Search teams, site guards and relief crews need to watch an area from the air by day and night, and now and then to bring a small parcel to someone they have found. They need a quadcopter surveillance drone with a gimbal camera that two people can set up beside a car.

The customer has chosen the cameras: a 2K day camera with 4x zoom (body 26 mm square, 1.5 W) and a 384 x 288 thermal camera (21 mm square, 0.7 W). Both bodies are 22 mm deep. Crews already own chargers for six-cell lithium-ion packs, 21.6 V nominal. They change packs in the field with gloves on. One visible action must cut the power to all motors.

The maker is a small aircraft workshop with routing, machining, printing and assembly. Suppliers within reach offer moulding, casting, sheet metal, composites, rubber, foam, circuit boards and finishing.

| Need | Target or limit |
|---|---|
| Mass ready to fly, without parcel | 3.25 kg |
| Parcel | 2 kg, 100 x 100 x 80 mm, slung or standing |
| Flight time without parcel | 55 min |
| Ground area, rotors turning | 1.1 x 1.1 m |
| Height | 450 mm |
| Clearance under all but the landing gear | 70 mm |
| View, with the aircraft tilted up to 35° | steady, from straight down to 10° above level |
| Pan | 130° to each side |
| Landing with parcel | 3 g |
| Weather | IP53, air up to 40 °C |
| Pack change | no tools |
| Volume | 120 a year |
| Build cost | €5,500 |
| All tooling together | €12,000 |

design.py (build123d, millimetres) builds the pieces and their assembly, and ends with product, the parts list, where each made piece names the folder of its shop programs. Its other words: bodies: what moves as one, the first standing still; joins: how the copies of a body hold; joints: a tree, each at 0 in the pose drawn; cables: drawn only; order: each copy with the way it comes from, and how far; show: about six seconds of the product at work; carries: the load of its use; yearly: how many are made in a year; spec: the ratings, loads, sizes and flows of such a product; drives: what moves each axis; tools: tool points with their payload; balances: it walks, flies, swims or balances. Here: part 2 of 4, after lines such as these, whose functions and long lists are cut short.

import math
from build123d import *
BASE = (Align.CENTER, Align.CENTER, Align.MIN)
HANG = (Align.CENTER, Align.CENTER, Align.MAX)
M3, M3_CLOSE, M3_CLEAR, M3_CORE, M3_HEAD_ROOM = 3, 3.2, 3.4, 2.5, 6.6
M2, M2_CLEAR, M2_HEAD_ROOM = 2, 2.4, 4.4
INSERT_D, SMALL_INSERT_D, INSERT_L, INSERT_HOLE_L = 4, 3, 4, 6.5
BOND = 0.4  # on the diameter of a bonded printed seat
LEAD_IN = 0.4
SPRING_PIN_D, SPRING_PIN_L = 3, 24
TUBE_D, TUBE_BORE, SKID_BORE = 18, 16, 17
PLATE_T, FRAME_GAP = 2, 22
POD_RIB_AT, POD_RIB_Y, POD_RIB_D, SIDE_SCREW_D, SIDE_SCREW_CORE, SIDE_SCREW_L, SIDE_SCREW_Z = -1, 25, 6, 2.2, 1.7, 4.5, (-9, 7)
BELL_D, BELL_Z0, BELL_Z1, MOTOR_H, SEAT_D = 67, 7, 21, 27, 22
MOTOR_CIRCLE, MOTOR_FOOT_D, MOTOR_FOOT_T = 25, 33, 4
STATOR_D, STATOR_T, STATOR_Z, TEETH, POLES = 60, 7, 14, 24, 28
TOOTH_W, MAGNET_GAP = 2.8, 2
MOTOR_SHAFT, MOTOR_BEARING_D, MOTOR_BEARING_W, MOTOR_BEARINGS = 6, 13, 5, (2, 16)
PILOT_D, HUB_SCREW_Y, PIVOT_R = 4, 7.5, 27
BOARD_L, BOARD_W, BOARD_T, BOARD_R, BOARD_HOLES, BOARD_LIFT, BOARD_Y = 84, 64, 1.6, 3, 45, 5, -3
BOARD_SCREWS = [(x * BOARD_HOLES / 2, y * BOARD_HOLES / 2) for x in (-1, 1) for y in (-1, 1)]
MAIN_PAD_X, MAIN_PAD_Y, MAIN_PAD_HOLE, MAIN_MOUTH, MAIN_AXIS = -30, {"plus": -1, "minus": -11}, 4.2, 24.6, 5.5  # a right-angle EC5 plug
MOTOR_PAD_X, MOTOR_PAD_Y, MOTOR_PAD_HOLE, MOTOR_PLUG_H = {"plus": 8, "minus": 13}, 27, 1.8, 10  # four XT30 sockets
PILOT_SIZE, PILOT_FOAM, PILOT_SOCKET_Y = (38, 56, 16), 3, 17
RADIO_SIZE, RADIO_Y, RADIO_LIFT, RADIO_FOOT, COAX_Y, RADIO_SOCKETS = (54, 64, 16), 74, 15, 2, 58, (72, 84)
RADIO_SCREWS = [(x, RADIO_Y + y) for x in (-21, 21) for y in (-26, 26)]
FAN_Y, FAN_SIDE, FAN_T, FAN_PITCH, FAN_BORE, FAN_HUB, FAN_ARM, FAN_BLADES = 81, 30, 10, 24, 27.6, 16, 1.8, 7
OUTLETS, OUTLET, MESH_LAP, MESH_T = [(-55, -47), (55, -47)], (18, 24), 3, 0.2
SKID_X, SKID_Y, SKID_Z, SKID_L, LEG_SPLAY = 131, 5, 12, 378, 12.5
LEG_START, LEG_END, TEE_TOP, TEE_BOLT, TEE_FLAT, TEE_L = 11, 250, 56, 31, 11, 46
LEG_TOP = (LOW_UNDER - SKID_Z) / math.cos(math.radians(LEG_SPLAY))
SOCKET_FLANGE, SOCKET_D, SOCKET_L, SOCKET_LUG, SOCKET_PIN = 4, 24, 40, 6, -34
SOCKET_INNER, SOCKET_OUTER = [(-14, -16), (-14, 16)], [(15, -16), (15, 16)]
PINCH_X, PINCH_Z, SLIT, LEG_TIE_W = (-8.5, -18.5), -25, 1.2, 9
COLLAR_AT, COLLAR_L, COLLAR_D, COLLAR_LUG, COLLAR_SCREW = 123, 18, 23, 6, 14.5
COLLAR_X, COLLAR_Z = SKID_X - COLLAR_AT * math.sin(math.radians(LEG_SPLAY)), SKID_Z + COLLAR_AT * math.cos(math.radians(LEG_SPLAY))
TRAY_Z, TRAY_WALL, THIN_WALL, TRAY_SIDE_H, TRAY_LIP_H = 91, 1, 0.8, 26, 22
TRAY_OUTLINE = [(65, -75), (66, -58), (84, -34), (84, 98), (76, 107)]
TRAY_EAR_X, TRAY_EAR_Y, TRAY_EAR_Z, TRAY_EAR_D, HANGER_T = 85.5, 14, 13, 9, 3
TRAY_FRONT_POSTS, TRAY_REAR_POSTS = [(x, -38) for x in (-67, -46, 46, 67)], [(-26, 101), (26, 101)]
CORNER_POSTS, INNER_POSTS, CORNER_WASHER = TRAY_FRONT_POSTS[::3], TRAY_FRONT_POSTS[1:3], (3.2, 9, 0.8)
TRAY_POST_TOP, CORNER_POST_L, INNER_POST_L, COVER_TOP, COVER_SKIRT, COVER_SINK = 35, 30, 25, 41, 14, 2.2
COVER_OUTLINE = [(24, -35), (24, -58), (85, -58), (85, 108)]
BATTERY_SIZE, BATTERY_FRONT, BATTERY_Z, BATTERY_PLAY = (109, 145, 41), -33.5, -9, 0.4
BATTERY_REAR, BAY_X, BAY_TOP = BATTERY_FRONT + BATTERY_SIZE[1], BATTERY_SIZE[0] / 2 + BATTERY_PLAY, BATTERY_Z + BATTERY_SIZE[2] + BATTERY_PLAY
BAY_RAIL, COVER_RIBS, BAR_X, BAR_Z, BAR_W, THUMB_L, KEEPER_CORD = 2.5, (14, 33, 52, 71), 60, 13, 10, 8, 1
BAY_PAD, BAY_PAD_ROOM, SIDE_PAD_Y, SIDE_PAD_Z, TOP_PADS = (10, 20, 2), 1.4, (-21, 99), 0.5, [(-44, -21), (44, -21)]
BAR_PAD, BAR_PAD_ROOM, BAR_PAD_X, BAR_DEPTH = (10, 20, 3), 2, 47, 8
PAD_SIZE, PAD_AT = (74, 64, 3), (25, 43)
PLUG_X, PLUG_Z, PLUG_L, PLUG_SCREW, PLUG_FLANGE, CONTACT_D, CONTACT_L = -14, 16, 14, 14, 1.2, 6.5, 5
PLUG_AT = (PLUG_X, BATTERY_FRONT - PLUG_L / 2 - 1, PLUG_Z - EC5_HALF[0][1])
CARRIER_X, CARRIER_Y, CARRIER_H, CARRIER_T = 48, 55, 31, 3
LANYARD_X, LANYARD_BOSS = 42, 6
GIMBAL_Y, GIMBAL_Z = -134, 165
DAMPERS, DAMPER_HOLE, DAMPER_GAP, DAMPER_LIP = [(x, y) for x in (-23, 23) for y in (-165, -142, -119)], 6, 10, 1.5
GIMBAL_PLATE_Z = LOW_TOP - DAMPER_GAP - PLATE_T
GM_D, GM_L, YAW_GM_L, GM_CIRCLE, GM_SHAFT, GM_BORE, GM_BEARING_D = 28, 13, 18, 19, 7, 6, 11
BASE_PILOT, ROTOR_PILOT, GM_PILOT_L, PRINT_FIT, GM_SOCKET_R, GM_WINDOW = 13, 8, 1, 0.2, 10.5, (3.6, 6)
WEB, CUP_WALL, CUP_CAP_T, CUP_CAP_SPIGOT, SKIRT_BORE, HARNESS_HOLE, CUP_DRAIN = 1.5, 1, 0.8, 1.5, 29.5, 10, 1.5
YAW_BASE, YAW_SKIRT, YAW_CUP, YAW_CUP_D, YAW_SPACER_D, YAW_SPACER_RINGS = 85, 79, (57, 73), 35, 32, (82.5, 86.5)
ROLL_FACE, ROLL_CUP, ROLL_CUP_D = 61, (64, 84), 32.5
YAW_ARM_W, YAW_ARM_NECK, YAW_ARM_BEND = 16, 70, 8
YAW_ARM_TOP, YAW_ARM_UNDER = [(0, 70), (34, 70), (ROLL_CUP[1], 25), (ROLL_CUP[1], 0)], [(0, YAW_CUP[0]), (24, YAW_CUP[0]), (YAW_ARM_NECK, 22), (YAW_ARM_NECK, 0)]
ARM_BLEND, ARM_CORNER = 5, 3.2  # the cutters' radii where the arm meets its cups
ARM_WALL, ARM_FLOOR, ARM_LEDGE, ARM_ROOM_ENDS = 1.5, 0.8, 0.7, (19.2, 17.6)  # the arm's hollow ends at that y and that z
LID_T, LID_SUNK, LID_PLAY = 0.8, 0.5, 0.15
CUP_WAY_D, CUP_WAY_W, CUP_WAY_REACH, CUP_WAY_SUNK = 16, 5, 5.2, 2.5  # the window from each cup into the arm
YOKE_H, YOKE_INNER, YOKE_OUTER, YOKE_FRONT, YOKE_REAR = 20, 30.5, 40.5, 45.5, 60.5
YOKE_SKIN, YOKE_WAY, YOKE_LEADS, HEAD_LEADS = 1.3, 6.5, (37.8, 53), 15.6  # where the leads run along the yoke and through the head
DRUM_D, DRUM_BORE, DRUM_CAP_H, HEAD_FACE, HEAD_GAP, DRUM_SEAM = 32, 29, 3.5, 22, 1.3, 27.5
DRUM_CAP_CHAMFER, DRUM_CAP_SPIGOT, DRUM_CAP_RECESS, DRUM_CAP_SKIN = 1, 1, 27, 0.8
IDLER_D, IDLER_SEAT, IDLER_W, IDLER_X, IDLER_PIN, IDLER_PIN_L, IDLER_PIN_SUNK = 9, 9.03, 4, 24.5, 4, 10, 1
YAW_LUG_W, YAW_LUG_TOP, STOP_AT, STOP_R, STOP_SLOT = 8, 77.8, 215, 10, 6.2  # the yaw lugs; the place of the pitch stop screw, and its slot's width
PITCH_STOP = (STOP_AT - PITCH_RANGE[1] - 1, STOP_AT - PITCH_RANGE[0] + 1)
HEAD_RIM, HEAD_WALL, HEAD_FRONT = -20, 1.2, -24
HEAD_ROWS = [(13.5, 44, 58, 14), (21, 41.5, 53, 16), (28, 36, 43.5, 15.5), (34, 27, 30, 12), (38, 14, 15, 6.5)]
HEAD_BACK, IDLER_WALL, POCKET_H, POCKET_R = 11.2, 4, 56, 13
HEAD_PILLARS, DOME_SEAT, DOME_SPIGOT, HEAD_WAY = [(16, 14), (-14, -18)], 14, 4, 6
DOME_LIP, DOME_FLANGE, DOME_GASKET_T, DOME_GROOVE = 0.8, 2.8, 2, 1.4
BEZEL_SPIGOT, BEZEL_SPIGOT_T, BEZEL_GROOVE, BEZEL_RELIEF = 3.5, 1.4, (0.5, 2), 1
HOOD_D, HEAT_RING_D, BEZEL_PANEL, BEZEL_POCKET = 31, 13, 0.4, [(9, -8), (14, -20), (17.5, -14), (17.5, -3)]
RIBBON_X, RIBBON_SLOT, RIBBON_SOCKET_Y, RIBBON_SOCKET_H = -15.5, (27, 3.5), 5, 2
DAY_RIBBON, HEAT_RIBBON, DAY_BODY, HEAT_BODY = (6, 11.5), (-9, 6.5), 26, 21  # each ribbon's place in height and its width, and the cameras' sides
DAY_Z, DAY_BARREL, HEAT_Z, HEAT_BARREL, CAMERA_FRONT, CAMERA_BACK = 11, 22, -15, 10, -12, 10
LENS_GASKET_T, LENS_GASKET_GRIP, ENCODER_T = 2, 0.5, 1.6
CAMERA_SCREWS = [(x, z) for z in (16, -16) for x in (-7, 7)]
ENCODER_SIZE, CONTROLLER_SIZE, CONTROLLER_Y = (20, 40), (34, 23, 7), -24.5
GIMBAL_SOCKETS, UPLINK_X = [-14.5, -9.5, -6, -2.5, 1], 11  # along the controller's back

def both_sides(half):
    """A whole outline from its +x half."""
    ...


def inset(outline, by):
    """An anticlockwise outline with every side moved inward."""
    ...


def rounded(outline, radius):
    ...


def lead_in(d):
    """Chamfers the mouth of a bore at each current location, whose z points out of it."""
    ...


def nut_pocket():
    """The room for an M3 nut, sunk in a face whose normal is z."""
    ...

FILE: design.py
def make_leg_socket():
    leg, stop = Rot(0, -LEG_SPLAY, 0), LEG_END - LEG_TOP
    with BuildPart() as socket:
        with Locations(leg * Pos(0, 0, -SOCKET_L)):
            Cylinder(SOCKET_D / 2, SOCKET_L + 5, align=BASE)
        with BuildSketch(Plane.XZ):  # pinch lugs
            with Locations((PINCH_X[1] - 5, PINCH_Z)):
                RectangleRounded(24, 11, 3, align=(Align.MIN, Align.CENTER))
        extrude(amount=SOCKET_LUG, both=True)
        with BuildSketch(leg * Plane.YZ.location):  # ribs fore and aft
            Polygon((-20, 0), (-11, -30), (11, -30), (20, 0), align=None)
        extrude(amount=1.5, both=True)
        with BuildSketch(Plane.XZ):  # outer rib
            Polygon((0, 0), (6, -30), (18, -30), (20, 0), align=None)
        extrude(amount=1.5, both=True)
        split(bisect_by=Plane.XY, keep=Keep.BOTTOM)
        with BuildSketch():
            RectangleRounded(40, 42, 5)
            with Locations(*SOCKET_INNER, *SOCKET_OUTER):
                Circle(M3_CLEAR / 2, mode=Mode.SUBTRACT)
        extrude(amount=-SOCKET_FLANGE)
        with Locations(leg * Pos(0, 0, stop)):
            Cylinder(TUBE_D / 2, SOCKET_L, align=HANG, mode=Mode.SUBTRACT)
            Cylinder(TUBE_BORE / 2 - 0.5, SOCKET_L, mode=Mode.SUBTRACT)
            with Locations((-17, 0, -3)):
                Box(30, SLIT, SOCKET_L, align=HANG, mode=Mode.SUBTRACT)
        with Locations(leg * Pos(0, 0, -SOCKET_L) * Rot(180, 0, 0)):
            lead_in(TUBE_D)
        with Locations(leg * Pos(0, 0, SOCKET_PIN) * Rot(90, 0, 0)):
            Cylinder(SPRING_PIN_D / 2, 2 * SOCKET_D, mode=Mode.SUBTRACT)
        with Locations(Plane.XZ), Locations(*[(x, PINCH_Z) for x in PINCH_X]):
            Cylinder(M3_CLOSE / 2, 30, mode=Mode.SUBTRACT)
        with Locations(*[Pos(x, side * SOCKET_LUG, PINCH_Z) * Rot(-side * 90, 0, 0) for side in (-1, 1) for x in PINCH_X]):  # alike on both faces, so that one socket serves both legs
            Cylinder(LEG_TIE_W / 2 + 0.3, 6, align=BASE, mode=Mode.SUBTRACT)
            add(nut_pocket(), mode=Mode.SUBTRACT)
    return socket.part


def make_tray_hanger():
    leg, face, screw_z = Rot(0, -LEG_SPLAY, 0), TRAY_EAR_X - COLLAR_X, TRAY_Z + TRAY_EAR_Z - COLLAR_Z
    with BuildPart() as hanger:
        with BuildSketch(Plane.YZ.offset(face)):
            add(rounded(both_sides([(TRAY_EAR_Y + 5, screw_z - 6.5), (TRAY_EAR_Y + 5, screw_z + 5), (8, 2)]), 3))
            with Locations((-TRAY_EAR_Y, screw_z), (TRAY_EAR_Y, screw_z)):
                Circle(M3_CLEAR / 2, mode=Mode.SUBTRACT)
        extrude(amount=HANGER_T)
        with Locations((face, 0, screw_z - TRAY_EAR_D / 2)):  # the ledge that the tray's ears slide in on
            Box(2.4, 2 * TRAY_EAR_Y + 4, 2, align=HANG)
        with BuildSketch(Plane.XZ):
            Polygon((face + 1, screw_z), (face + HANGER_T + 1, screw_z), (-7.5, -11), (-5, 5), (face + 1, 1), align=None)
        extrude(amount=3.5, both=True)
        with Locations(leg):
            Cylinder(COLLAR_D / 2, COLLAR_L)
            with Locations((COLLAR_SCREW - 1, 0)):
                Box(11, 2 * COLLAR_LUG, 10)
            Cylinder(TUBE_D / 2, 80, mode=Mode.SUBTRACT)
            with Locations((12, 0)):
                Box(20, SLIT, 2 * COLLAR_L, mode=Mode.SUBTRACT)
        with Locations(leg * Pos(0, 0, COLLAR_L / 2)):
            lead_in(TUBE_D)
        with Locations(leg * Rot(90, 0, 0)):
            Cylinder(SPRING_PIN_D / 2, 2 * COLLAR_D, mode=Mode.SUBTRACT)
            with Locations((COLLAR_SCREW, 0)):
                Cylinder(M3_CLEAR / 2, 30, mode=Mode.SUBTRACT)
        with Locations(*[leg * Pos(COLLAR_SCREW, side * COLLAR_LUG) * Rot(-side * 90, 0, 0) for side in (-1, 1)]):
            add(nut_pocket(), mode=Mode.SUBTRACT)
    return hanger.part


def make_tray():
    outline, wall, under_cover = both_sides(TRAY_OUTLINE), TRAY_OUTLINE[2][0], COVER_TOP - TRAY_WALL
    middle, lintel = (BATTERY_FRONT + BATTERY_REAR) / 2, TRAY_REAR_POSTS[0][1]
    from_front = (Align.CENTER, Align.MIN, Align.MIN)
    with BuildPart() as tray:
        with BuildSketch():
            Polygon(*outline, align=None)
            with Locations(*[(side * (wall + BAY_X) / 2, y) for side in (-1, 1) for y in (42, 80)]):
                RectangleRounded(19, 32, 5, mode=Mode.SUBTRACT)
            with Locations(*[(side * (wall + BAY_X) / 2, SKID_Y) for side in (-1, 1)]):  # drains
                RectangleRounded(19, 18, 5, mode=Mode.SUBTRACT)
            with Locations((0, -60)), GridLocations(29, 1, 4, 1):
                RectangleRounded(24, 20, 5, mode=Mode.SUBTRACT)
        extrude(amount=TRAY_WALL)
        with BuildSketch():  # side and rear walls; the front corners stay open for the cable
            Polygon(*outline, align=None)
            Polygon(*inset(outline, THIN_WALL), align=None, mode=Mode.SUBTRACT)
            with Locations((0, TRAY_OUTLINE[2][1])):
                Rectangle(200, 100, align=(Align.CENTER, Align.MAX), mode=Mode.SUBTRACT)
        extrude(amount=TRAY_SIDE_H)
        with Locations((0, TRAY_OUTLINE[0][1], 0)):
            Box(2 * TRAY_OUTLINE[0][0], THIN_WALL, TRAY_LIP_H, align=from_front)
        with BuildSketch():  # the wall is three times as thick between the ears, and webbed to the bay
            with Locations((0, SKID_Y)):
                with GridLocations(2 * wall - 2.4, 1, 2, 1):
                    Rectangle(2.4, 2 * TRAY_EAR_Y + 10)
                with GridLocations(wall + BAY_X, 2 * TRAY_EAR_Y, 2, 2):
                    Rectangle(wall - BAY_X, 2)
        extrude(amount=TRAY_EAR_Z + 6)
        # The battery slides in from behind, into a bay whose walls carry the cover and whose rails hold the pack down
        with Locations((0, BATTERY_FRONT - TRAY_WALL, BATTERY_Z - TRAY_WALL)):
            Box(2 * (BAY_X + TRAY_WALL), BATTERY_SIZE[1] + TRAY_WALL, 2 * TRAY_WALL - BATTERY_Z, align=from_front)
        with Locations((0, BATTERY_FRONT, 0)):
            Box(2 * (BAY_X + TRAY_WALL), BATTERY_SIZE[1], under_cover, align=from_front)
        for half, z0, z1 in [(BAY_X, BATTERY_Z, BAY_TOP), (BAY_X - BAY_RAIL, BAY_TOP, COVER_TOP), (BAY_X, BAY_TOP + TRAY_WALL, COVER_TOP)]:
            with Locations((0, BATTERY_FRONT, z0)):
                Box(2 * half, BATTERY_SIZE[1], z1 - z0, align=from_front, mode=Mode.SUBTRACT)
        with BuildSketch(Plane.XY.offset(BATTERY_Z)):  # air and drain windows
            with Locations((0, middle)), GridLocations(34, 46, 3, 3):
                RectangleRounded(29, 40, 5)
        extrude(amount=-TRAY_WALL, mode=Mode.SUBTRACT)
        with BuildSketch(Plane.YZ):
            for y, length in [(-21, 16), (SKID_Y, 20), (41, 34), (80, 34)]:
                with Locations((y, 17)):
                    RectangleRounded(length, 22, 5)
        extrude(amount=BAY_X + TRAY_WALL, both=True, mode=Mode.SUBTRACT)
        with BuildSketch(Plane.XY.offset(under_cover)):  # a lintel takes the cover's rear screws
            with Locations((0, lintel)):
                Rectangle(2 * BAY_X + TRAY_WALL, 2)
            with Locations(*TRAY_REAR_POSTS):
                Circle(INSERT_D)
                Circle(INSERT_D / 2, mode=Mode.SUBTRACT)
        extrude(amount=BAY_TOP + TRAY_WALL - under_cover)
        wide, long, _ = BAY_PAD
        with BuildSketch(Plane.XY.offset(SIDE_PAD_Z)):  # two lands, with ramps, set the pack's plug in line with its socket; opposite them are the pads' pockets
            with Locations(*[(-BAY_X, y) for y in SIDE_PAD_Y]):
                Polygon((0, -long / 2), (BATTERY_PLAY, -long / 2), (BATTERY_PLAY, long / 2 - 4), (0, long / 2), align=None)
        extrude(amount=wide / 2, both=True)
        for depth, grow, mode in ((TRAY_WALL, 2 * TRAY_WALL, Mode.ADD), (0, 0, Mode.SUBTRACT)):
            with Locations(*[(BAY_X, y, SIDE_PAD_Z) for y in SIDE_PAD_Y]):
                Box(BAY_PAD_ROOM - BATTERY_PLAY + depth, long + BOND + grow, wide + BOND + grow, align=(Align.MIN, Align.CENTER, Align.CENTER), mode=mode)
        for side in (-1, 1):  # bosses for the thumb screws
            with Locations(Plane((side * BAR_X, BATTERY_REAR + BAR_PAD_ROOM, BAR_Z), (side, 0, 0), (0, 1, 0))):
                Cylinder(INSERT_D, BAR_PAD_ROOM + 7, align=HANG)
                Box(BAR_X - BAY_X, 4, BAR_PAD_ROOM + 7, align=(Align.MAX, Align.CENTER, Align.MAX))
                Cylinder(M3 / 2 + KEEPER_CORD + 0.3, KEEPER_CORD, align=HANG, mode=Mode.SUBTRACT)
                Cylinder(INSERT_D / 2, KEEPER_CORD + INSERT_HOLE_L, align=HANG, mode=Mode.SUBTRACT)
        # The sill: a closed box across the tray, gusseted to the bay's walls, stops the pack and takes the plug's 40 N into the two inner posts
        x, y, z = PLUG_AT
        inserts, sill_front = [(x - PLUG_SCREW, y), (x + PLUG_SCREW, y)], BATTERY_FRONT - PLUG_L
        with Locations((0, sill_front)):
            Box(2 * (BAY_X + TRAY_WALL), PLUG_L, z, align=from_front)
        with Locations((0, sill_front + TRAY_WALL, TRAY_WALL)):
            Box(2 * BAY_X, PLUG_L - 2 * TRAY_WALL, z - 2 * TRAY_WALL, align=from_front, mode=Mode.SUBTRACT)
        with BuildSketch(Plane.YZ.offset(BAY_X), Plane.YZ.offset(-BAY_X - TRAY_WALL)):
            Polygon((sill_front, z), (BATTERY_FRONT, z), (BATTERY_FRONT, TRAY_SIDE_H), align=None)
        extrude(amount=TRAY_WALL)
        with Locations(*inserts, *INNER_POSTS):
            Cylinder(INSERT_D, z, align=BASE)
        with Locations(*[(u, v, z) for u, v in inserts]):
            Cylinder(INSERT_D / 2, INSERT_HOLE_L, align=HANG, mode=Mode.SUBTRACT)
        with Locations(*[(u, v, TRAY_POST_TOP - INNER_POST_L) for u, v in INNER_POSTS]):
            Cylinder(3.1, z, align=BASE, mode=Mode.SUBTRACT)
        with Locations(*[(u, y) for u in (-37, x, 12, 34)]):  # for powder and water
            Cylinder(2.25, TRAY_WALL, align=BASE, mode=Mode.SUBTRACT)
        with Locations(*CORNER_POSTS):
            Cylinder(CORNER_WASHER[1] / 2, TRAY_POST_TOP - CORNER_POST_L - CORNER_WASHER[2], align=BASE)
        with Locations(*TRAY_FRONT_POSTS):
            Cylinder(M3_CLEAR / 2, z, align=BASE, mode=Mode.SUBTRACT)
        with Locations(*[Plane((side * TRAY_EAR_X, SKID_Y + y, TRAY_EAR_Z), z_dir=(side, 0, 0)) for side in (-1, 1) for y in (-TRAY_EAR_Y, TRAY_EAR_Y)]):
            Cone(TRAY_EAR_D / 2, TRAY_EAR_D / 2 - LEAD_IN, LEAD_IN, align=HANG)
            with Locations((0, 0, -LEAD_IN)):
                Cylinder(TRAY_EAR_D / 2, 8, align=HANG)
            Cylinder(INSERT_D / 2, INSERT_HOLE_L, align=HANG, mode=Mode.SUBTRACT)
    return tray.part


def make_tray_cover():
    outline, seat = both_sides(COVER_OUTLINE), TRAY_POST_TOP - COVER_TOP
    with BuildPart() as cover:
        with BuildSketch():
            add(rounded(outline, 3))
        extrude(amount=-COVER_SKIRT)
        chamfer(cover.edges().group_by(Axis.Z)[-1], 0.6)
        with BuildSketch(Plane.XY.offset(-TRAY_WALL)):
            add(rounded(inset(outline, THIN_WALL), 3 - THIN_WALL))
        extrude(amount=-COVER_SKIRT, mode=Mode.SUBTRACT)
        with BuildSketch(Plane.XY.offset(-THIN_WALL)):  # thinner outside the bay
            add(rounded(inset(outline, 2 * THIN_WALL), 2))
            Rectangle(2 * (PAD_AT[0] + PAD_SIZE[0] / 2), 300, mode=Mode.SUBTRACT)
        extrude(amount=-TRAY_WALL, mode=Mode.SUBTRACT)
        with BuildSketch():  # the finger recess behind the notch
            with Locations((0, -22)):
                RectangleRounded(50, 25, 7)
        extrude(amount=-3 - TRAY_WALL)
        with BuildSketch():
            with Locations((0, -27)):
                RectangleRounded(46, 32, 6)
        extrude(amount=-3, mode=Mode.SUBTRACT)
        with Locations((0, BATTERY_REAR, -TRAY_WALL)):  # the mouth of the battery's bay
            Box(2 * (BAY_X + TRAY_WALL + BATTERY_PLAY), 20, COVER_SKIRT, align=HANG, mode=Mode.SUBTRACT)
        depth, span = COVER_TOP - BAY_TOP - TRAY_WALL, 2 * (BAY_X - BATTERY_PLAY)
        with Locations(*[(0, y, -depth) for y in COVER_RIBS]):  # flanged ribs take the pad's load to the bay's rails: 1 of sag at 3 g, 1.4 over the battery
            Box(span, TRAY_WALL, depth, align=BASE)
            Box(span, 5, TRAY_WALL, align=BASE)
        with Locations(*[(x, y, BATTERY_Z + BATTERY_SIZE[2] + BAY_PAD_ROOM - COVER_TOP) for x, y in TOP_PADS]):  # seats for the pack's upper pads, webbed to the inner posts
            Box(*BAY_PAD[:2], TRAY_WALL, align=BASE)
            Box(TRAY_WALL, BAY_PAD[1], depth, align=BASE)
        with Locations(*[(x, INNER_POSTS[0][1]) for x, _ in TOP_PADS]):
            Box(TRAY_WALL, TOP_PADS[0][1] - INNER_POSTS[0][1], -seat, align=(Align.CENTER, Align.MIN, Align.MAX))
        with Locations(*TRAY_FRONT_POSTS):
            Cylinder(4.4, -seat, align=HANG)
        with Locations(*TRAY_FRONT_POSTS, *TRAY_REAR_POSTS):
            Cylinder(M3_CLEAR / 2, -seat, align=HANG, mode=Mode.SUBTRACT)
        with Locations(*TRAY_FRONT_POSTS):
            Cylinder(M3_HEAD_ROOM / 2, COVER_SINK, align=HANG, mode=Mode.SUBTRACT)
    return cover.part


def foam_pad(size, radius):
    with BuildPart() as pad:
        with BuildSketch():
            RectangleRounded(*size[:2], radius)
        extrude(amount=size[2])
    return pad.part


def make_payload_pad():
    return foam_pad(PAD_SIZE, 2)


def make_bay_pad():
    # Self-adhesive closed-cell foam; the slick film on its face is left off
    return foam_pad(BAY_PAD, 1)


def make_bar_pad():
    # Firm self-adhesive closed-cell foam
    return foam_pad(BAR_PAD, 1)


def make_battery_bar():
    # Two thumb screws draw it on to its bosses, and its pads against the back of the battery
    web_end = BAR_X - 3.5
    with BuildPart() as bar:
        with BuildSketch(Plane.XZ):
            Polygon(*both_sides([(web_end, 0), (web_end, PLATE_T + 1), (BAR_PAD_X - 3, BAR_DEPTH)]), align=None)
        extrude(amount=BAR_DEPTH / 2, both=True)
        with Locations((0, 0, BAR_DEPTH / 2)), GridLocations(1, BAR_DEPTH + TRAY_WALL, 1, 2):
            Box(2 * BAR_PAD_X - BAR_PAD[0], BAR_DEPTH, BAR_DEPTH - 2 * TRAY_WALL, mode=Mode.SUBTRACT)
        with BuildSketch():
            with GridLocations(2 * BAR_PAD_X, 1, 2, 1):
                RectangleRounded(BAR_PAD[0] + 1, BAR_PAD[1] + 1, 1.5)
            with GridLocations(BAR_X + BAR_PAD_X, 1, 2, 1):
                SlotCenterToCenter(BAR_X - BAR_PAD_X, BAR_W)
            with GridLocations(2 * BAR_X, 1, 2, 1):
                Circle(M3_CLEAR / 2, mode=Mode.SUBTRACT)
        extrude(amount=PLATE_T)
    return bar.part


def make_payload_hanger():
    with BuildPart() as hanger:
        with BuildSketch(Plane.XZ):
            Rectangle(2 * CARRIER_X, CARRIER_H, align=(Align.CENTER, Align.MIN))
            top = CARRIER_H - 4
            for window in ([(42, 4), (42, top), (31, top), (31, 4)], [(26, 17), (26, top), (17, top), (17, 17)], [(26, 4), (26, 13), (17, 13), (17, 4)], [(13, 10), (13, top), (3, top)]):
                for side in (-1, 1):
                    add(rounded([(side * x, z) for x, z in window][::side], 1.5), mode=Mode.SUBTRACT)
            add(rounded([(-11, 4), (11, 4), (0, top - 4)], 1.5), mode=Mode.SUBTRACT)
        extrude(amount=CARRIER_T / 2, both=True)
        with Locations(Plane.XZ), Locations((0, LANYARD_BOSS / 2)), GridLocations(2 * LANYARD_X, 1, 2, 1):  # a screw in each lower corner takes the eyelet of a parcel's lanyard
            Cylinder(LANYARD_BOSS / 2 - 0.2, LANYARD_BOSS)
            Cylinder(SIDE_SCREW_CORE / 2, LANYARD_BOSS, mode=Mode.SUBTRACT)
        with GridLocations(2 * CARRIER_X, 1, 2, 1):
            Cylinder(3.5, CARRIER_H, align=BASE)
            Cylinder(INSERT_D / 2, CARRIER_H, align=BASE, mode=Mode.SUBTRACT)
    return hanger.part


# ---------------------------------------------------------------- gimbal


def stop_lug(side, bore):
    """A piece of a ring round the yaw motor. One on each side of the joint keeps a hand from wringing the harness"""
    with BuildSketch() as lug:
        Circle(YAW_CUP_D / 2)
        Circle(bore / 2, mode=Mode.SUBTRACT)
        with Locations((0, side * YAW_CUP_D / 2)):
            Rectangle(YAW_LUG_W, YAW_CUP_D, mode=Mode.INTERSECT)
    return lug.sketch


def make_yaw_spacer():
    height = GIMBAL_PLATE_Z - GIMBAL_Z - YAW_BASE
    with BuildPart() as spacer:
        with Locations((0, 0, height)):
            Cylinder(YAW_SPACER_D / 2, height + YAW_BASE - YAW_SKIRT, align=HANG)
        chamfer(spacer.edges().group_by(Axis.Z)[-1], 0.5)
        with BuildSketch(*[Plane.XY.offset(z - YAW_BASE) for z in YAW_SPACER_RINGS]):
            Circle(YAW_SPACER_D / 2 + 1)
            Circle(YAW_SPACER_D / 2 - 0.4, mode=Mode.SUBTRACT)
        extrude(amount=0.8, mode=Mode.SUBTRACT)
        with BuildSketch(Plane.XY.offset(YAW_CUP[1] + 1.2 - YAW_BASE)):
            add(stop_lug(-1, SKIRT_BORE))
        extrude(amount=YAW_SPACER_RINGS[0] - YAW_CUP[1] - 1.5)
        Cylinder(SKIRT_BORE / 2, YAW_BASE - YAW_SKIRT, align=HANG, mode=Mode.SUBTRACT)
        with BuildSketch():  # hollow between the screws
            Circle(SKIRT_BORE / 2 - 0.8)
            Circle(BASE_PILOT / 2 + 1.2, mode=Mode.SUBTRACT)
            with PolarLocations(GM_CIRCLE / 2, 3, -90):
                Rectangle(GM_CIRCLE, 6, mode=Mode.SUBTRACT)
        extrude(amount=height - 1, mode=Mode.SUBTRACT)
        Cylinder((BASE_PILOT + PRINT_FIT) / 2, 30, mode=Mode.SUBTRACT)
        with PolarLocations(GM_SOCKET_R, 1, 90):
            Box(*GM_WINDOW, 30, mode=Mode.SUBTRACT)
        with PolarLocations(GM_CIRCLE / 2, 3, -90):
            Cylinder(M2_CLEAR / 2, 30, mode=Mode.SUBTRACT)
    return spacer.part


# The yaw arm's cups: the capped end, with z toward the motor and y toward the arm; length, diameter, depth of the motor's seat, and the motor's pilot
YAW_ARM_CUPS = [(Plane((0, 0, YAW_CUP[0]), (1, 0, 0), (0, 0, 1)), YAW_CUP[1] - YAW_CUP[0], YAW_CUP_D, YAW_BASE - YAW_GM_L - YAW_CUP[0], ROTOR_PILOT),
                (Plane((0, ROLL_CUP[1], 0), (1, 0, 0), (0, -1, 0)), ROLL_CUP[1] - ROLL_CUP[0], ROLL_CUP_D, ROLL_CUP[1] - ROLL_FACE - GM_L, BASE_PILOT)]


def round_corners(sketch, *corners):
    """Fillets the current sketch at the vertex nearest to each (point, radius)."""
    for point, radius in corners:
        fillet(sketch.vertices().sort_by_distance((*point, 0))[0], radius)


def arm_side():
    """The yaw arm seen from its side, running on past both cups."""
    nose, rim = -YAW_CUP_D / 2 - 1, ROLL_CUP_D / 2
    roll_cup = [(YAW_ARM_NECK, rim), (ROLL_CUP[0], rim), (ROLL_CUP[0], -rim - 1), (ROLL_CUP[1], -rim - 1)]
    with BuildSketch() as side:
        Polygon((nose, YAW_CUP[0]), *YAW_ARM_UNDER[1:3], *roll_cup, *YAW_ARM_TOP[2:0:-1], (nose, YAW_ARM_TOP[0][1]), align=None)
        round_corners(side, *[(corner, ARM_CORNER) for corner in (*YAW_ARM_UNDER[1:3], roll_cup[0])], *[(corner, YAW_ARM_BEND) for corner in YAW_ARM_TOP[1:3]])
    return side.sketch


def arm_room(grow=0):
    """The yaw arm's hollow, seen from its side."""
    wall, (y, z) = ARM_WALL - grow, [end - grow for end in ARM_ROOM_ENDS]
    _, under_a, under_b, _, _, top_b, top_a, _ = inset(YAW_ARM_UNDER + YAW_ARM_TOP[::-1], wall)
    ends = [(y, top_a[1]), (y, under_a[1]), (under_b[0], z), (top_b[0], z)]
    with BuildSketch() as room:
        Polygon(*ends[:2], under_a, under_b, *ends[2:], top_b, top_a, align=None)
        round_corners(room, *[(corner, ARM_CORNER + grow) for corner in ends], *[(corner, 1 + wall) for corner in (under_a, under_b)], *[(corner, YAW_ARM_BEND - wall) for corner in (top_a, top_b)])
    return room.sketch


def cup_plan(d, blend=ARM_BLEND):
    """A cup seen along its axis, blending into the arm."""
    with BuildSketch() as plan:
        Circle(d / 2)
        Rectangle(YAW_ARM_W, 100, align=(Align.CENTER, Align.MIN))
        fillet([v for v in plan.vertices() if 1 < v.Y < d / 2], blend)
    return plan.sketch

def make_yaw_arm():
    # Milled from one block
    right = Plane.YZ.offset(-YAW_ARM_W / 2)
    with BuildPart() as arm:
        for end, _, d, _, _ in YAW_ARM_CUPS:
            with BuildSketch(end):
                add(cup_plan(d))
            extrude(amount=YAW_CUP_D, both=True)
        with BuildSketch(Plane.YZ):
            add(arm_side())
        extrude(amount=YAW_CUP_D, both=True, mode=Mode.INTERSECT)
        with Locations((0, 0, YAW_CUP[1])):
            Cylinder(YAW_CUP_D / 2, YAW_CUP[1] - YAW_ARM_TOP[0][1], align=HANG)
        for end, length, d, seat, pilot in YAW_ARM_CUPS:
            bore = d / 2 - CUP_WALL
            with Locations(end):
                Cylinder(bore, seat - WEB, align=BASE, mode=Mode.SUBTRACT)
                Cylinder(pilot / 2, length, align=BASE, mode=Mode.SUBTRACT)
                with PolarLocations(GM_CIRCLE / 2, 3, -90):
                    Cylinder(M2_CLEAR / 2, length, align=BASE, mode=Mode.SUBTRACT)
                with Locations((0, 0, seat)):
                    Cylinder(bore, length - seat, align=BASE, mode=Mode.SUBTRACT)
                with Locations((0, bore + CUP_WAY_REACH - CUP_WAY_D / 2, CUP_WAY_SUNK)):
                    Cylinder(CUP_WAY_D / 2, CUP_WAY_W, align=BASE, mode=Mode.SUBTRACT)
        with BuildSketch(Plane.XY.offset(YAW_CUP[1])):
            add(stop_lug(1, YAW_CUP_D - 2 * CUP_WALL))
        extrude(amount=YAW_LUG_TOP - YAW_CUP[1])
        with Locations(Plane((YAW_CUP_D / 2, 0, YAW_BASE - YAW_GM_L + CUP_DRAIN / 2), z_dir=(1, 0, 0))):  # rain leaves the upper cup here
            Cylinder(CUP_DRAIN / 2, 3 * CUP_WALL, mode=Mode.SUBTRACT)
        with Locations(YAW_ARM_CUPS[1][0]), Locations((0, GM_SOCKET_R)):  # over the roll motor's socket
            Cylinder(GM_WINDOW[1] / 2, YAW_ARM_CUPS[1][3], align=BASE, mode=Mode.SUBTRACT)
        for grow, depth in ((0, YAW_ARM_W - ARM_FLOOR), (ARM_LEDGE, LID_SUNK + LID_T)):
            with BuildSketch(right):
                add(arm_room(grow))
            extrude(amount=depth, mode=Mode.SUBTRACT)
    return arm.part


def make_arm_lid():
    # The sunk panel in the yaw arm's right side
    with BuildPart() as lid:
        with BuildSketch():
            add(arm_room(ARM_LEDGE - LID_PLAY))
        extrude(amount=LID_T)
    return lid.part


def cup_cap(d):
    spigot = (d - BOND) / 2 - CUP_WALL
    with BuildPart() as cap:
        Cylinder(d / 2, CUP_CAP_T, align=HANG)
        Cylinder(spigot, CUP_CAP_SPIGOT, align=BASE)
        Cylinder(spigot - CUP_CAP_T, CUP_CAP_SPIGOT, align=BASE, mode=Mode.SUBTRACT)
        chamfer([cap.edges().group_by(Axis.Z)[end].sort_by(SortBy.RADIUS)[-1] for end in (0, -1)], 0.3)
    return cap.part


def make_cup_cap():
    return cup_cap(YAW_CUP_D)


def make_roll_cap():
    return cup_cap(ROLL_CUP_D)


def make_yoke():
    inner, web = HEAD_FACE + HEAD_GAP, HEAD_FACE + GM_L
    with BuildPart() as yoke:
        with BuildSketch() as plan:
            Polygon(*both_sides([(YOKE_INNER, YOKE_FRONT), (YOKE_INNER, 8), (YOKE_OUTER, 8), (YOKE_OUTER, YOKE_REAR)]), align=None)
            fillet([v for v in plan.vertices() if v.Y > 10], 4)
        extrude(amount=YOKE_H / 2, both=True)
        chamfer([e for f in yoke.faces().filter_by(Axis.Z) for e in f.edges()], 1)
        with BuildSketch() as hollow:  # both arms are closed boxes, in which the leads run
            inside, outside, front, rear = YOKE_INNER + YOKE_SKIN, YOKE_OUTER - YOKE_SKIN, YOKE_FRONT + YOKE_SKIN, YOKE_REAR - YOKE_SKIN
            Polygon((GM_D / 2, front), (inside, front), (inside, DRUM_D / 2), (outside, DRUM_D / 2), (outside, rear), (GM_D / 2, rear), align=None)
            round_corners(hollow, ((inside, front), 4 + YOKE_SKIN), ((outside, rear), 4 - YOKE_SKIN))
            mirror(about=Plane.YZ)
        extrude(amount=YOKE_H / 2 - YOKE_SKIN, both=True, mode=Mode.SUBTRACT)
        with Locations(Plane((0, ROLL_FACE, 0), (1, 0, 0), (0, -1, 0))):
            Cylinder(GM_D / 2, ROLL_FACE - YOKE_FRONT, align=BASE)
            Cylinder((ROTOR_PILOT + PRINT_FIT) / 2, 20, align=BASE, mode=Mode.SUBTRACT)
            with Locations((0, 0, 4)):
                Cylinder(GM_CIRCLE / 2 - 3, 20, align=BASE, mode=Mode.SUBTRACT)
            with PolarLocations(GM_CIRCLE / 2, 3, 180):
                Cylinder(M2_CLEAR / 2, WEB, align=BASE, mode=Mode.SUBTRACT)
                with Locations((0, 0, WEB)):
                    Cylinder(M2_HEAD_ROOM / 2, 20, align=BASE, mode=Mode.SUBTRACT)
        with Locations(Plane.YZ.offset(inner), Plane.YZ.offset(-YOKE_OUTER)):
            Cylinder(DRUM_D / 2, YOKE_OUTER - inner, align=BASE)
        with BuildSketch(Plane.YZ.offset(DRUM_SEAM - 0.3), Plane.YZ.offset(-DRUM_SEAM - 0.3)):  # the seam round each drum
            Circle(DRUM_D / 2 + 1)
            Circle(DRUM_D / 2 - 0.4, mode=Mode.SUBTRACT)
        extrude(amount=0.6, mode=Mode.SUBTRACT)
        with Locations(Plane.YZ.offset(web)):  # the pitch motor's drum
            Cylinder(DRUM_BORE / 2, GM_L, align=HANG, mode=Mode.SUBTRACT)
            with Locations((0, 0, WEB)):
                Cylinder(DRUM_BORE / 2, 5, align=BASE, mode=Mode.SUBTRACT)
            Cylinder(BASE_PILOT / 2, WEB, align=BASE, mode=Mode.SUBTRACT)  # reamed in line with the idler's seat
            with Locations((GM_SOCKET_R + 1, 0)):
                Box(GM_WINDOW[0] + 2, GM_WINDOW[1], WEB, align=BASE, mode=Mode.SUBTRACT)
            with PolarLocations(GM_CIRCLE / 2, 3, 180):
                Cylinder(M2_CLEAR / 2, WEB, align=BASE, mode=Mode.SUBTRACT)
        with Locations(Plane.YZ.offset(-inner - WEB)):  # the idler's drum, with ways for the driver
            Cylinder(DRUM_BORE / 2, 20, align=HANG, mode=Mode.SUBTRACT)
            Cylinder(IDLER_D / 2 + 2, IDLER_X + IDLER_W - inner - WEB, align=HANG)
            Cylinder(IDLER_D / 2 - 0.8, 10, mode=Mode.SUBTRACT)
            with PolarLocations(GM_CIRCLE / 2, 3, 180):
                Cylinder(M2_HEAD_ROOM / 2, 10, mode=Mode.SUBTRACT)
        with BuildSketch(Plane.YZ.offset(-inner)):  # the pitch stop's slot
            with BuildLine(mode=Mode.PRIVATE) as travel:
                CenterArc((0, 0), STOP_R, PITCH_STOP[0], PITCH_STOP[1] - PITCH_STOP[0])
            SlotArc(travel.edge(), STOP_SLOT)
        extrude(amount=-WEB, mode=Mode.SUBTRACT)
        with Locations(Plane.YZ.offset(-IDLER_X)):
            Cylinder(IDLER_SEAT / 2, IDLER_W, align=HANG, mode=Mode.SUBTRACT)
        with Locations(Plane((-IDLER_X - IDLER_W, 0, 0), z_dir=(-1, 0, 0))):
            lead_in(IDLER_D)
        with Locations(*[Plane((side * YOKE_OUTER, 0, 0), z_dir=(side, 0, 0)) for side in (-1, 1)]):
            lead_in(DRUM_BORE)
        with Locations((0, YOKE_LEADS[1])):  # ways from the roll motor's shaft into each arm, and on into its drum, for leads and powder
            Box(GM_D + 2, YOKE_WAY, YOKE_WAY, mode=Mode.SUBTRACT)
        with Locations((0, DRUM_D / 2)), GridLocations(outside + web + WEB, 1, 2, 1):
            Box(outside - web - WEB, 10, YOKE_WAY, mode=Mode.SUBTRACT)
    return yoke.part


def make_drum_cap():
    with BuildPart() as cap:
        Cylinder(DRUM_D / 2, DRUM_CAP_H, align=BASE)
        chamfer(cap.edges().group_by(Axis.Z)[-1], DRUM_CAP_CHAMFER)
        Cylinder((DRUM_BORE - BOND) / 2, DRUM_CAP_SPIGOT, align=HANG)
        with Locations((0, 0, DRUM_CAP_H - DRUM_CAP_SKIN)):
            Cylinder(DRUM_CAP_RECESS / 2, 10, align=HANG, mode=Mode.SUBTRACT)
    return cap.part


def head_pocket(shrink=0):
    """The room for the cameras, seen from the front."""
    with BuildSketch() as pocket:
        with Locations(((IDLER_WALL - WEB) / 2, 0)):
            RectangleRounded(2 * HEAD_FACE - IDLER_WALL - WEB - 2 * shrink, POCKET_H - 2 * shrink, POCKET_R - shrink)
    return pocket.sketch


def make_camera_head():
    # An aluminium housing: both cameras and the encoder are screwed to its bulkhead on thermal paste. Their 3.7 W warm it by 33 K on the ground and 11 K in flight
    back, motor_side, idler_side = Plane.XZ.offset(-HEAD_BACK), Plane.YZ.offset(HEAD_FACE), Plane.YZ.offset(-HEAD_FACE)
    with BuildPart() as head:
        with BuildSketch(back):
            RectangleRounded(*HEAD_ROWS[0][1:])
        extrude(amount=HEAD_BACK - HEAD_RIM)
        with BuildSketch(Plane.XZ.offset(-CAMERA_BACK)):
            add(head_pocket())
        extrude(amount=CAMERA_BACK - HEAD_RIM, mode=Mode.SUBTRACT)
        for points, d in [(CAMERA_SCREWS, M2_CLEAR), (HEAD_PILLARS, DOME_SPIGOT + PRINT_FIT), ([(HEAD_LEADS, 0)], HEAD_WAY)]:
            with Locations(back), Locations(*points):
                Cylinder(d / 2, HEAD_BACK - CAMERA_BACK, align=BASE, mode=Mode.SUBTRACT)
        with BuildSketch(back):  # the cameras' ribbons pass beside the encoder
            with Locations((RIBBON_X, 0)):
                SlotOverall(*RIBBON_SLOT, rotation=90)
        extrude(amount=HEAD_BACK - CAMERA_BACK, mode=Mode.SUBTRACT)
        with Locations(motor_side):
            Cylinder(ROTOR_PILOT / 2, WEB, align=HANG, mode=Mode.SUBTRACT)
            with PolarLocations(GM_CIRCLE / 2, 3, 180):
                Cylinder(M2_CLEAR / 2, WEB, align=HANG, mode=Mode.SUBTRACT)
        with Locations(idler_side):
            Cylinder(IDLER_PIN / 2, IDLER_PIN_SUNK, align=BASE, mode=Mode.SUBTRACT)  # locates the idler pin by its shoulder, in line with the motor's pilot
            Cylinder(M3 / 2, IDLER_WALL, align=BASE, mode=Mode.SUBTRACT)
            with PolarLocations(STOP_R, 1, STOP_AT):
                Cylinder(M3 / 2, IDLER_WALL, align=BASE, mode=Mode.SUBTRACT)
            with PolarLocations(GM_CIRCLE / 2, 3, 180):  # ways for the driver, then shut by vent discs
                Cylinder(M2_HEAD_ROOM / 2, IDLER_WALL, align=BASE, mode=Mode.SUBTRACT)
    return head.part


def head_outline(shrink=0):
    """The head seen from the front."""
    _, w, h, r = HEAD_ROWS[0]
    with BuildSketch() as outline:
        RectangleRounded(w - 2 * shrink, h - 2 * shrink, r - shrink)
    return outline.sketch


def make_head_dome():
    # Its lip seats on the housing, and its flange squeezes the gasket by 30%
    back, rim = Plane.XZ.offset(-HEAD_BACK), HEAD_ROWS[0][0] - HEAD_BACK
    with BuildPart() as room:
        for k, (y, w, h, r) in enumerate(HEAD_ROWS):
            with BuildSketch(Plane.XZ.offset(HEAD_WALL * k / (len(HEAD_ROWS) - 1) - y)):
                RectangleRounded(w - 2 * HEAD_WALL, h - 2 * HEAD_WALL, r - HEAD_WALL)
        loft()
        for shrink, depth in ((DOME_FLANGE, rim), (DOME_LIP, DOME_GROOVE)):
            with BuildSketch(back):
                add(head_outline(shrink))
            extrude(amount=-depth)
        with Locations(back), Locations(*HEAD_PILLARS):  # leaves the screws' tubes
            Cylinder(M2_HEAD_ROOM / 2 + 0.9, 30, align=HANG, mode=Mode.SUBTRACT)
    with BuildPart() as dome:
        for y, w, h, r in HEAD_ROWS:
            with BuildSketch(Plane.XZ.offset(-y)):
                RectangleRounded(w, h, r)
        loft()
        with BuildSketch(back):
            add(head_outline())
        extrude(amount=-rim)
        add(room.part, mode=Mode.SUBTRACT)
        with Locations(back), Locations(*HEAD_PILLARS):
            Cylinder(DOME_SPIGOT / 2, 1, align=BASE)
            Cylinder(M2_CLEAR / 2 - 0.1, 10, mode=Mode.SUBTRACT)
            with Locations((0, 0, HEAD_BACK - DOME_SEAT)):
                Cylinder(M2_HEAD_ROOM / 2, 30, align=HANG, mode=Mode.SUBTRACT)
    return dome.part


def make_dome_gasket():
    # Soft closed-cell foam, stuck to the dome's flange
    with BuildPart() as gasket:
        with BuildSketch():
            add(head_outline(DOME_LIP + PRINT_FIT))
            add(head_outline(DOME_FLANGE), mode=Mode.SUBTRACT)
        extrude(amount=DOME_GASKET_T)
    return gasket.part


def make_lens_gasket():
    # Closed-cell foam between the cameras and the bezel's sleeves
    with BuildPart() as gasket:
        with BuildSketch():
            with Locations((0, (DAY_Z + HEAT_Z) / 2)):
                Rectangle(HEAT_BARREL, DAY_Z - HEAT_Z)
            for z, d in ((DAY_Z, DAY_BARREL), (HEAT_Z, HEAT_BARREL)):
                with Locations((0, z)):
                    Circle(d / 2 + 2.5)
                    Circle((d - LENS_GASKET_GRIP) / 2, mode=Mode.SUBTRACT)
        extrude(amount=LENS_GASKET_T)
    return gasket.part


def make_bezel_seal():
    # A bead of sealant fills a groove round the bezel's spigot, out to the housing's wall
    with BuildPart() as seal:
        with BuildSketch(Plane.XZ.offset(-HEAD_RIM)):
            add(head_pocket())
            add(head_pocket(PRINT_FIT + BEZEL_GROOVE[0]), mode=Mode.SUBTRACT)
        extrude(amount=-BEZEL_GROOVE[1])
    return seal.part


def make_lead_seal():
    # Sealant beds the leads in the window of each of the yaw arm's cups, clear of its edges
    with BuildPart() as seal:
        with BuildSketch(Plane.XZ):
            Rectangle(CUP_WAY_D / 2, CUP_WAY_W)
            Circle(1.7, mode=Mode.SUBTRACT)
        extrude(amount=-2)
    return seal.part


def make_bezel():
    rim, front, sleeve_end = Plane.XZ.offset(-HEAD_RIM), Plane.XZ.offset(-HEAD_FRONT), CAMERA_FRONT - 0.7 * LENS_GASKET_T
    barrels, relief = ((DAY_Z, DAY_BARREL), (HEAT_Z, HEAT_BARREL)), rim.offset(BEZEL_RELIEF)
    with BuildPart() as bezel:
        with BuildSketch(rim):
            add(head_outline())
        extrude(amount=HEAD_RIM - HEAD_FRONT)
        fillet(bezel.faces().sort_by(Axis.Y)[0].edges(), 2.5)
        with BuildSketch(rim):  # spigot, with a groove for sealant
            add(head_pocket(PRINT_FIT))
        extrude(amount=-BEZEL_SPIGOT)
        with BuildSketch(relief):
            add(head_pocket(PRINT_FIT + BEZEL_SPIGOT_T))
        extrude(amount=-BEZEL_RELIEF - BEZEL_SPIGOT, mode=Mode.SUBTRACT)
        add(make_bezel_seal(), mode=Mode.SUBTRACT)
        with Locations(Plane.XZ.offset(PRINT_FIT - CAMERA_BACK)), Locations(*HEAD_PILLARS):  # two screws from behind draw bezel and dome on to the housing
            Cylinder(SMALL_INSERT_D / 2 + 1.2, CAMERA_BACK - PRINT_FIT - HEAD_RIM + BEZEL_RELIEF, align=BASE)
            Cylinder(SMALL_INSERT_D / 2, INSERT_HOLE_L, align=BASE, mode=Mode.SUBTRACT)
        with BuildSketch(relief):  # lens sleeves
            for z, d in barrels:
                with Locations((0, z)):
                    Circle(d / 2 + 1.6)
        extrude(amount=HEAD_RIM - BEZEL_RELIEF - sleeve_end)
        with BuildSketch(front):  # a shallow panel inside the rim
            add(head_outline(3.5))
        extrude(amount=-BEZEL_PANEL, mode=Mode.SUBTRACT)
        with BuildSketch(front):  # a pocket each side of the thermal lens, and a ring round it
            add(rounded(BEZEL_POCKET, 1.5))
            mirror(about=Plane.YZ)
            with Locations((0, HEAT_Z)):
                Circle(HEAT_RING_D / 2)
        extrude(amount=-1.6, mode=Mode.SUBTRACT)
        for z, d in barrels:
            with Locations(front), Locations((0, z)):
                Cylinder((d + BOND) / 2, 30, mode=Mode.SUBTRACT)
            with Locations(Plane((0, sleeve_end, z), z_dir=(0, 1, 0))):
                lead_in(d + BOND)
        with Locations(front), Locations((0, DAY_Z)):  # the lens hood
            Cone(HOOD_D / 2 - 3, HOOD_D / 2, 2, align=HANG, mode=Mode.SUBTRACT)
    return bezel.part


def make_power_board():
    with BuildPart() as board:
        with BuildSketch():
            RectangleRounded(BOARD_L, BOARD_W, BOARD_R)
            with Locations(*BOARD_SCREWS):
                Circle(1.6, mode=Mode.SUBTRACT)
            with Locations(*[(MAIN_PAD_X, y) for y in MAIN_PAD_Y.values()]):
                Circle(MAIN_PAD_HOLE / 2, mode=Mode.SUBTRACT)
            for x in MOTOR_PAD_X.values():
                with GridLocations(2 * x, 2 * MOTOR_PAD_Y, 2, 2):
                    Circle(MOTOR_PAD_HOLE / 2, mode=Mode.SUBTRACT)
        extrude(amount=BOARD_T)
    return board.part


# ---------------------------------------------------------------- bought: rotor motor


def make_motor_base():
    with BuildPart() as base:
        with BuildSketch():
            Circle(MOTOR_FOOT_D / 2)
            with PolarLocations(MOTOR_FOOT_D / 2, 4):
                Circle(5, mode=Mode.SUBTRACT)
            with PolarLocations(MOTOR_CIRCLE / 2, 4, 45):
                Circle(M3 / 2, mode=Mode.SUBTRACT)
        extrude(amount=MOTOR_FOOT_T)
        Cylinder(8.5, MOTOR_BEARINGS[1] + MOTOR_BEARING_W, align=BASE)
        Cylinder(5.5, MOTOR_H, align=BASE, mode=Mode.SUBTRACT)
        with Locations((0, 0, MOTOR_BEARINGS[0] + MOTOR_BEARING_W - 10), (0, 0, MOTOR_BEARINGS[1])):
            Cylinder(MOTOR_BEARING_D / 2, 10, align=BASE, mode=Mode.SUBTRACT)
    return base.part


def make_motor_stator():
    with BuildPart() as stator:
        with BuildSketch(Plane.XY.offset(STATOR_Z)):
            Circle(STATOR_D / 2)
            Circle(STATOR_D / 2 - 1.2, mode=Mode.SUBTRACT)
            with PolarLocations(STATOR_D / 2, TEETH, 180 / TEETH):
                Rectangle(4, 1.6, mode=Mode.SUBTRACT)
            with PolarLocations(23.5, TEETH):
                Rectangle(12, TOOTH_W)
            Circle(18)
            Circle(8.5, mode=Mode.SUBTRACT)
            with PolarLocations(12.7, 6):
                Circle(3, mode=Mode.SUBTRACT)
        extrude(amount=STATOR_T / 2, both=True)
    return stator.part


def make_motor_windings():
    with BuildPart() as coil:
        with BuildSketch(Plane.YZ.offset(19)):
            with Locations((0, STATOR_Z)):
                SlotOverall(STATOR_T + 5.4, 4.6, rotation=90)
                Rectangle(TOOTH_W, STATOR_T, mode=Mode.SUBTRACT)
        extrude(amount=9.3)
    with BuildPart() as windings:
        with PolarLocations(0, TEETH):
            add(coil.part)
        with BuildSketch(Plane.XY.offset(MOTOR_FOOT_T + 0.5)):  # the ring of coil ends, from which the phases leave
            Circle(20)
            Circle(18.2, mode=Mode.SUBTRACT)
        extrude(amount=5)
    return windings.part


def make_motor_bell():
    r = BELL_D / 2
    with BuildPart() as bell:
        with BuildSketch(Plane.XZ):
            Polygon((r - 1.4, BELL_Z0), (r - 0.4, BELL_Z0), (r, BELL_Z0 + 0.4), (r, BELL_Z1 - 0.5), (r - 1, BELL_Z1 + 0.3), (SEAT_D / 2 + 3, MOTOR_H - 1), (SEAT_D / 2, MOTOR_H), (PILOT_D / 2 - 0.02, MOTOR_H), (PILOT_D / 2 - 0.02, MOTOR_H + 4),
                    (1.5, MOTOR_H + 4.5), (0, MOTOR_H + 4.5), (0, 0.5), (MOTOR_SHAFT / 2, 0.5), (MOTOR_SHAFT / 2, 21), (4, 21), (4, 22), (SEAT_D / 2, 22), (SEAT_D / 2 + 3, MOTOR_H - 2.6), (r - 1.4, BELL_Z1 - 1.2), align=None)
        revolve(axis=Axis.Z)
        with BuildSketch(Plane.XY.offset(BELL_Z1 - 2)) as windows:  # six windows between six spokes
            Circle(r - 2.4)
            Circle(SEAT_D / 2 + 3.5, mode=Mode.SUBTRACT)
            with PolarLocations(r / 2, 6):
                Rectangle(r, 4.5, mode=Mode.SUBTRACT)
            fillet(windows.vertices(), 2.5)
        extrude(amount=10, mode=Mode.SUBTRACT)
        with Locations((0, -HUB_SCREW_Y, MOTOR_H), (0, HUB_SCREW_Y, MOTOR_H)):
            Cylinder(M3 / 2, 5, align=HANG, mode=Mode.SUBTRACT)
    return bell.part


def make_motor_magnets():
    with BuildPart() as magnets:
        with BuildSketch(Plane.XY.offset(STATOR_Z)):
            Circle(BELL_D / 2 - 1.4)
            Circle(STATOR_D / 2 + 0.3, mode=Mode.SUBTRACT)
            with PolarLocations(STATOR_D / 2, POLES):
                Rectangle(3.4, MAGNET_GAP, mode=Mode.SUBTRACT)
        extrude(amount=STATOR_T / 2 + 0.5, both=True)
    return magnets.part


def shielded_bearing(bore, d, width):
    with BuildPart() as bearing:
        Cylinder(d / 2, width, align=BASE)
        with BuildSketch(Plane.XY, Plane.XY.offset(width - 0.3)):
            Circle(d / 2 - (d - bore) / 8)
            Circle(bore / 2 + (d - bore) / 8, mode=Mode.SUBTRACT)
        extrude(amount=0.3, mode=Mode.SUBTRACT)
        Cylinder(bore / 2, width, align=BASE, mode=Mode.SUBTRACT)
    return bearing.part


def ring(bore, d, length):
    with BuildPart() as part:
        Cylinder(d / 2, length, align=BASE)
        Cylinder(bore / 2, length, align=BASE, mode=Mode.SUBTRACT)
    return part.part


# ---------------------------------------------------------------- bought: gimbal motor, cameras


def gimbal_bearings(length):
    return 0.5, length - 6


def gimbal_motor_base(length):
    with BuildPart() as base:
        Cylinder(BASE_PILOT / 2 - 0.01, GM_PILOT_L, align=HANG)
        chamfer(base.edges().group_by(Axis.Z)[0], 0.3)
        Cylinder(GM_D / 2, 3, align=BASE)
        Cylinder(GM_BEARING_D / 2 + 1, length - 3, align=BASE)
        Cylinder(GM_BEARING_D / 2 - 0.8, 2 * length, mode=Mode.SUBTRACT)
        with Locations(*[(0, 0, z) for z in gimbal_bearings(length)]):
            Cylinder(GM_BEARING_D / 2, 3, align=BASE, mode=Mode.SUBTRACT)
        with PolarLocations(GM_CIRCLE / 2, 3):
            Cylinder(M2 / 2, 3, align=BASE, mode=Mode.SUBTRACT)
        with Locations((-GM_SOCKET_R, 0)):  # the keyed socket of its driver board
            Box(2.6, 5, 2.5, align=BASE, mode=Mode.SUBTRACT)
    return base.part


def gimbal_motor_stator(length):
    with BuildPart() as stator:
        with BuildSketch(Plane.XY.offset(5)):
            Circle(11.3)
            Circle(GM_BEARING_D / 2 + 1, mode=Mode.SUBTRACT)
            with PolarLocations(10, 12):
                Rectangle(4.5, 0.9, mode=Mode.SUBTRACT)
        extrude(amount=length - 8)
    return stator.part


def gimbal_motor_rotor(length):
    pilot, tip = ROTOR_PILOT / 2 - 0.01, length + GM_PILOT_L
    with BuildPart() as rotor:
        with BuildSketch(Plane.XZ):
            Polygon((GM_BORE / 2, 0.3), (GM_SHAFT / 2, 0.3), (GM_SHAFT / 2, length - 2.5), (11.6, length - 2.5), (11.6, 3.5), (GM_D / 2, 3.5), (GM_D / 2, length - 0.4), (GM_D / 2 - 0.4, length),
                    (pilot, length), (pilot, tip - 0.3), (pilot - 0.3, tip), (GM_BORE / 2, tip), align=None)
        revolve(axis=Axis.Z)
        with Locations((0, 0, length)), PolarLocations(GM_CIRCLE / 2, 3):
            Cylinder(M2 / 2, 2.5, align=HANG, mode=Mode.SUBTRACT)
    return rotor.part


def camera(z, barrel, front, body, ribbon):
    with BuildPart() as module:
        with Locations(Plane.XZ.offset(-CAMERA_FRONT)), Locations((0, z)):
            Box(body, body, CAMERA_BACK - CAMERA_FRONT, align=HANG)
            Cylinder(barrel / 2, CAMERA_FRONT - front, align=BASE)
        with Locations(Plane.XZ.offset(-front)), Locations((0, z)):
            Cylinder(barrel * 0.42, 0.6, align=HANG, mode=Mode.SUBTRACT)
            Cylinder(barrel * 0.32, 2, align=HANG, mode=Mode.SUBTRACT)
        with Locations(Plane.XZ.offset(-CAMERA_BACK)), Locations(*CAMERA_SCREWS):
            Cylinder(M2 / 2, 5, align=BASE, mode=Mode.SUBTRACT)
        with Locations((-body / 2, RIBBON_SOCKET_Y, ribbon[0])):  # the ribbon's socket
            Box(2, RIBBON_SOCKET_H, ribbon[1] + 1, mode=Mode.SUBTRACT)
    return module.part


def make_lens(barrel):
    with BuildPart() as lens:
        with BuildSketch(Plane.XZ):
            with BuildLine():
                Polyline((0, 1.8), (0, 0), (barrel * 0.32, 0), (barrel * 0.32, 0.8))
                TangentArc((0, 1.8), (barrel * 0.32, 0.8), tangent=(1, 0))
            make_face()
        revolve(axis=Axis.Z)
    return lens.part


def make_camera_board():
    sockets = [(2 - ENCODER_SIZE[0] / 2, z, (4, RIBBON_SOCKET_H, width + 2)) for z, width in (DAY_RIBBON, HEAT_RIBBON)]
    with BuildPart() as board:
        with BuildSketch(Plane.XZ.offset(-HEAD_BACK)):
            RectangleRounded(*ENCODER_SIZE, 3)
            with Locations(*CAMERA_SCREWS):
                Circle(M2_CLEAR / 2, mode=Mode.SUBTRACT)
        extrude(amount=-ENCODER_T)
        for x, z, size in [(-0.5, 0, (10, 1.4, 10)), (0, 13, (4, 1, 4)), (0, -13, (8, 1, 7)), (7.5, 0, (5, 4, 10)), *sockets]:  # encoder, inertial sensor, memory, plug, the ribbons' sockets
            with Locations((x, HEAD_BACK + ENCODER_T, z)):
                Box(*size, align=(Align.CENTER, Align.MIN, Align.CENTER))
    return board.part


def make_damper():
    neck, top = DAMPER_HOLE / 2, DAMPER_GAP / 2
    with BuildPart() as damper:
        with BuildSketch(Plane.XZ):
            half = [(4.2, 0), (4, top - 1.5), (4.7, top - 1), (4.7, top), (neck, top), (neck, top + PLATE_T), (4.7, top + PLATE_T), (4.7, top + PLATE_T + 0.7), (3.6, top + PLATE_T + DAMPER_LIP), (2, top + PLATE_T + DAMPER_LIP)]
            Polygon(*half, *[(r, -z) for r, z in half[:0:-1]], align=None)
        revolve(axis=Axis.Z)
    return damper.part


# ---------------------------------------------------------------- bought: electronics, leads, straps


def case(size, radius=3, sockets=()):
    """A cased unit standing on z = 0. sockets: the middle and size of each plug's recess."""
    with BuildPart() as unit:
        with BuildSketch():
            RectangleRounded(*size[:2], radius)
        extrude(amount=size[2])
        chamfer(unit.edges().group_by(Axis.Z)[-1], min(0.8, size[2] / 5))
        for at, room in sockets:
            with Locations(at):
                Box(*room, mode=Mode.SUBTRACT)
    return unit.part


def make_radio():
    half, screws = RADIO_SIZE[0] / 2, [(x, y - RADIO_Y, RADIO_FOOT) for x, y in RADIO_SCREWS]
    sockets = [((side * half, y - RADIO_Y, 6), (2, width, 4)) for side in (-1, 1) for y, width in [(COAX_Y, 4), *[(y, 9) for y in RADIO_SOCKETS]]]
    with BuildPart() as unit:
        add(case(RADIO_SIZE, sockets=sockets))
        with GridLocations(3.8, 1, 9, 1):  # its fins face the fan
            Box(2.4, RADIO_SIZE[1], 6, align=BASE, mode=Mode.SUBTRACT)
        with Locations(*screws):
            Cylinder(M3_HEAD_ROOM / 2, RADIO_SIZE[2], align=BASE, mode=Mode.SUBTRACT)
            Cylinder(M3_CLEAR / 2, RADIO_FOOT, align=HANG, mode=Mode.SUBTRACT)
    return unit.part


def fan_plan(bore):
    with BuildSketch() as plan:
        RectangleRounded(FAN_SIDE, FAN_SIDE, 2.5)
        with GridLocations(FAN_PITCH, FAN_PITCH, 2, 2):
            Circle(M3_CLOSE / 2, mode=Mode.SUBTRACT)
        if bore:
            Circle(bore / 2, mode=Mode.SUBTRACT)
    return plan.sketch


def make_fan_frame():
    # The air leaves past the struts, toward -z
    with BuildPart() as frame:
        with BuildSketch():
            add(fan_plan(FAN_BORE))
        extrude(amount=FAN_T)
        Cylinder(FAN_HUB / 2, FAN_ARM, align=BASE)
        with PolarLocations((FAN_BORE + FAN_HUB) / 4, 3, -90):
            Box((FAN_BORE - FAN_HUB) / 2 + 1, 3.4, FAN_ARM, align=BASE)
    return frame.part


def make_fan_rotor():
    # Its blades are drawn flat
    low, high = FAN_ARM + 0.4, FAN_T - 0.5
    with BuildPart() as rotor:
        with PolarLocations(FAN_BORE / 2 - 3.5, FAN_BLADES), Locations((0, 0, (low + high) / 2)):
            Box(8, 9, 0.8, rotation=(45, 0, 0))
        with Locations((0, 0, low)):
            Cylinder(FAN_HUB / 2, high - low, align=BASE)
            Cylinder(FAN_BORE / 2 - 0.5, high - low, align=BASE, mode=Mode.INTERSECT)
    return rotor.part


def make_inlet_mesh():
    # Its weave is left off
    with BuildPart() as mesh:
        with BuildSketch():
            add(fan_plan(0))
        extrude(amount=MESH_T)
    return mesh.part


def make_outlet_mesh():
    # Its weave is left off
    with BuildPart() as mesh:
        with BuildSketch():
            RectangleRounded(*[side + 2 * MESH_LAP for side in OUTLET], 5 + MESH_LAP)
        extrude(amount=MESH_T)
    return mesh.part


def make_flight_controller():
    x, y = PILOT_SIZE[0] / 2, PILOT_SIZE[1] / 2
    return case(PILOT_SIZE, sockets=[((side * x, v, 8), (2, 11, 4.5)) for side in (-1, 1) for v in (-PILOT_SOCKET_Y, 0, PILOT_SOCKET_Y)] + [((u, v, 8), (8, 2, 4.5)) for u, v in [(10, y), (0, y), (0, -y)]])


def make_gimbal_controller():
    # In its back: a socket for each of the gimbal's five leads, and one for the airframe's
    y, z = CONTROLLER_SIZE[1] / 2, CONTROLLER_SIZE[2] / 2
    return case(CONTROLLER_SIZE, 1, sockets=[*[((x, y, z), (2.2, 2, 4.8)) for x in GIMBAL_SOCKETS], ((UPLINK_X, y, z), (9, 2, 3.5))])
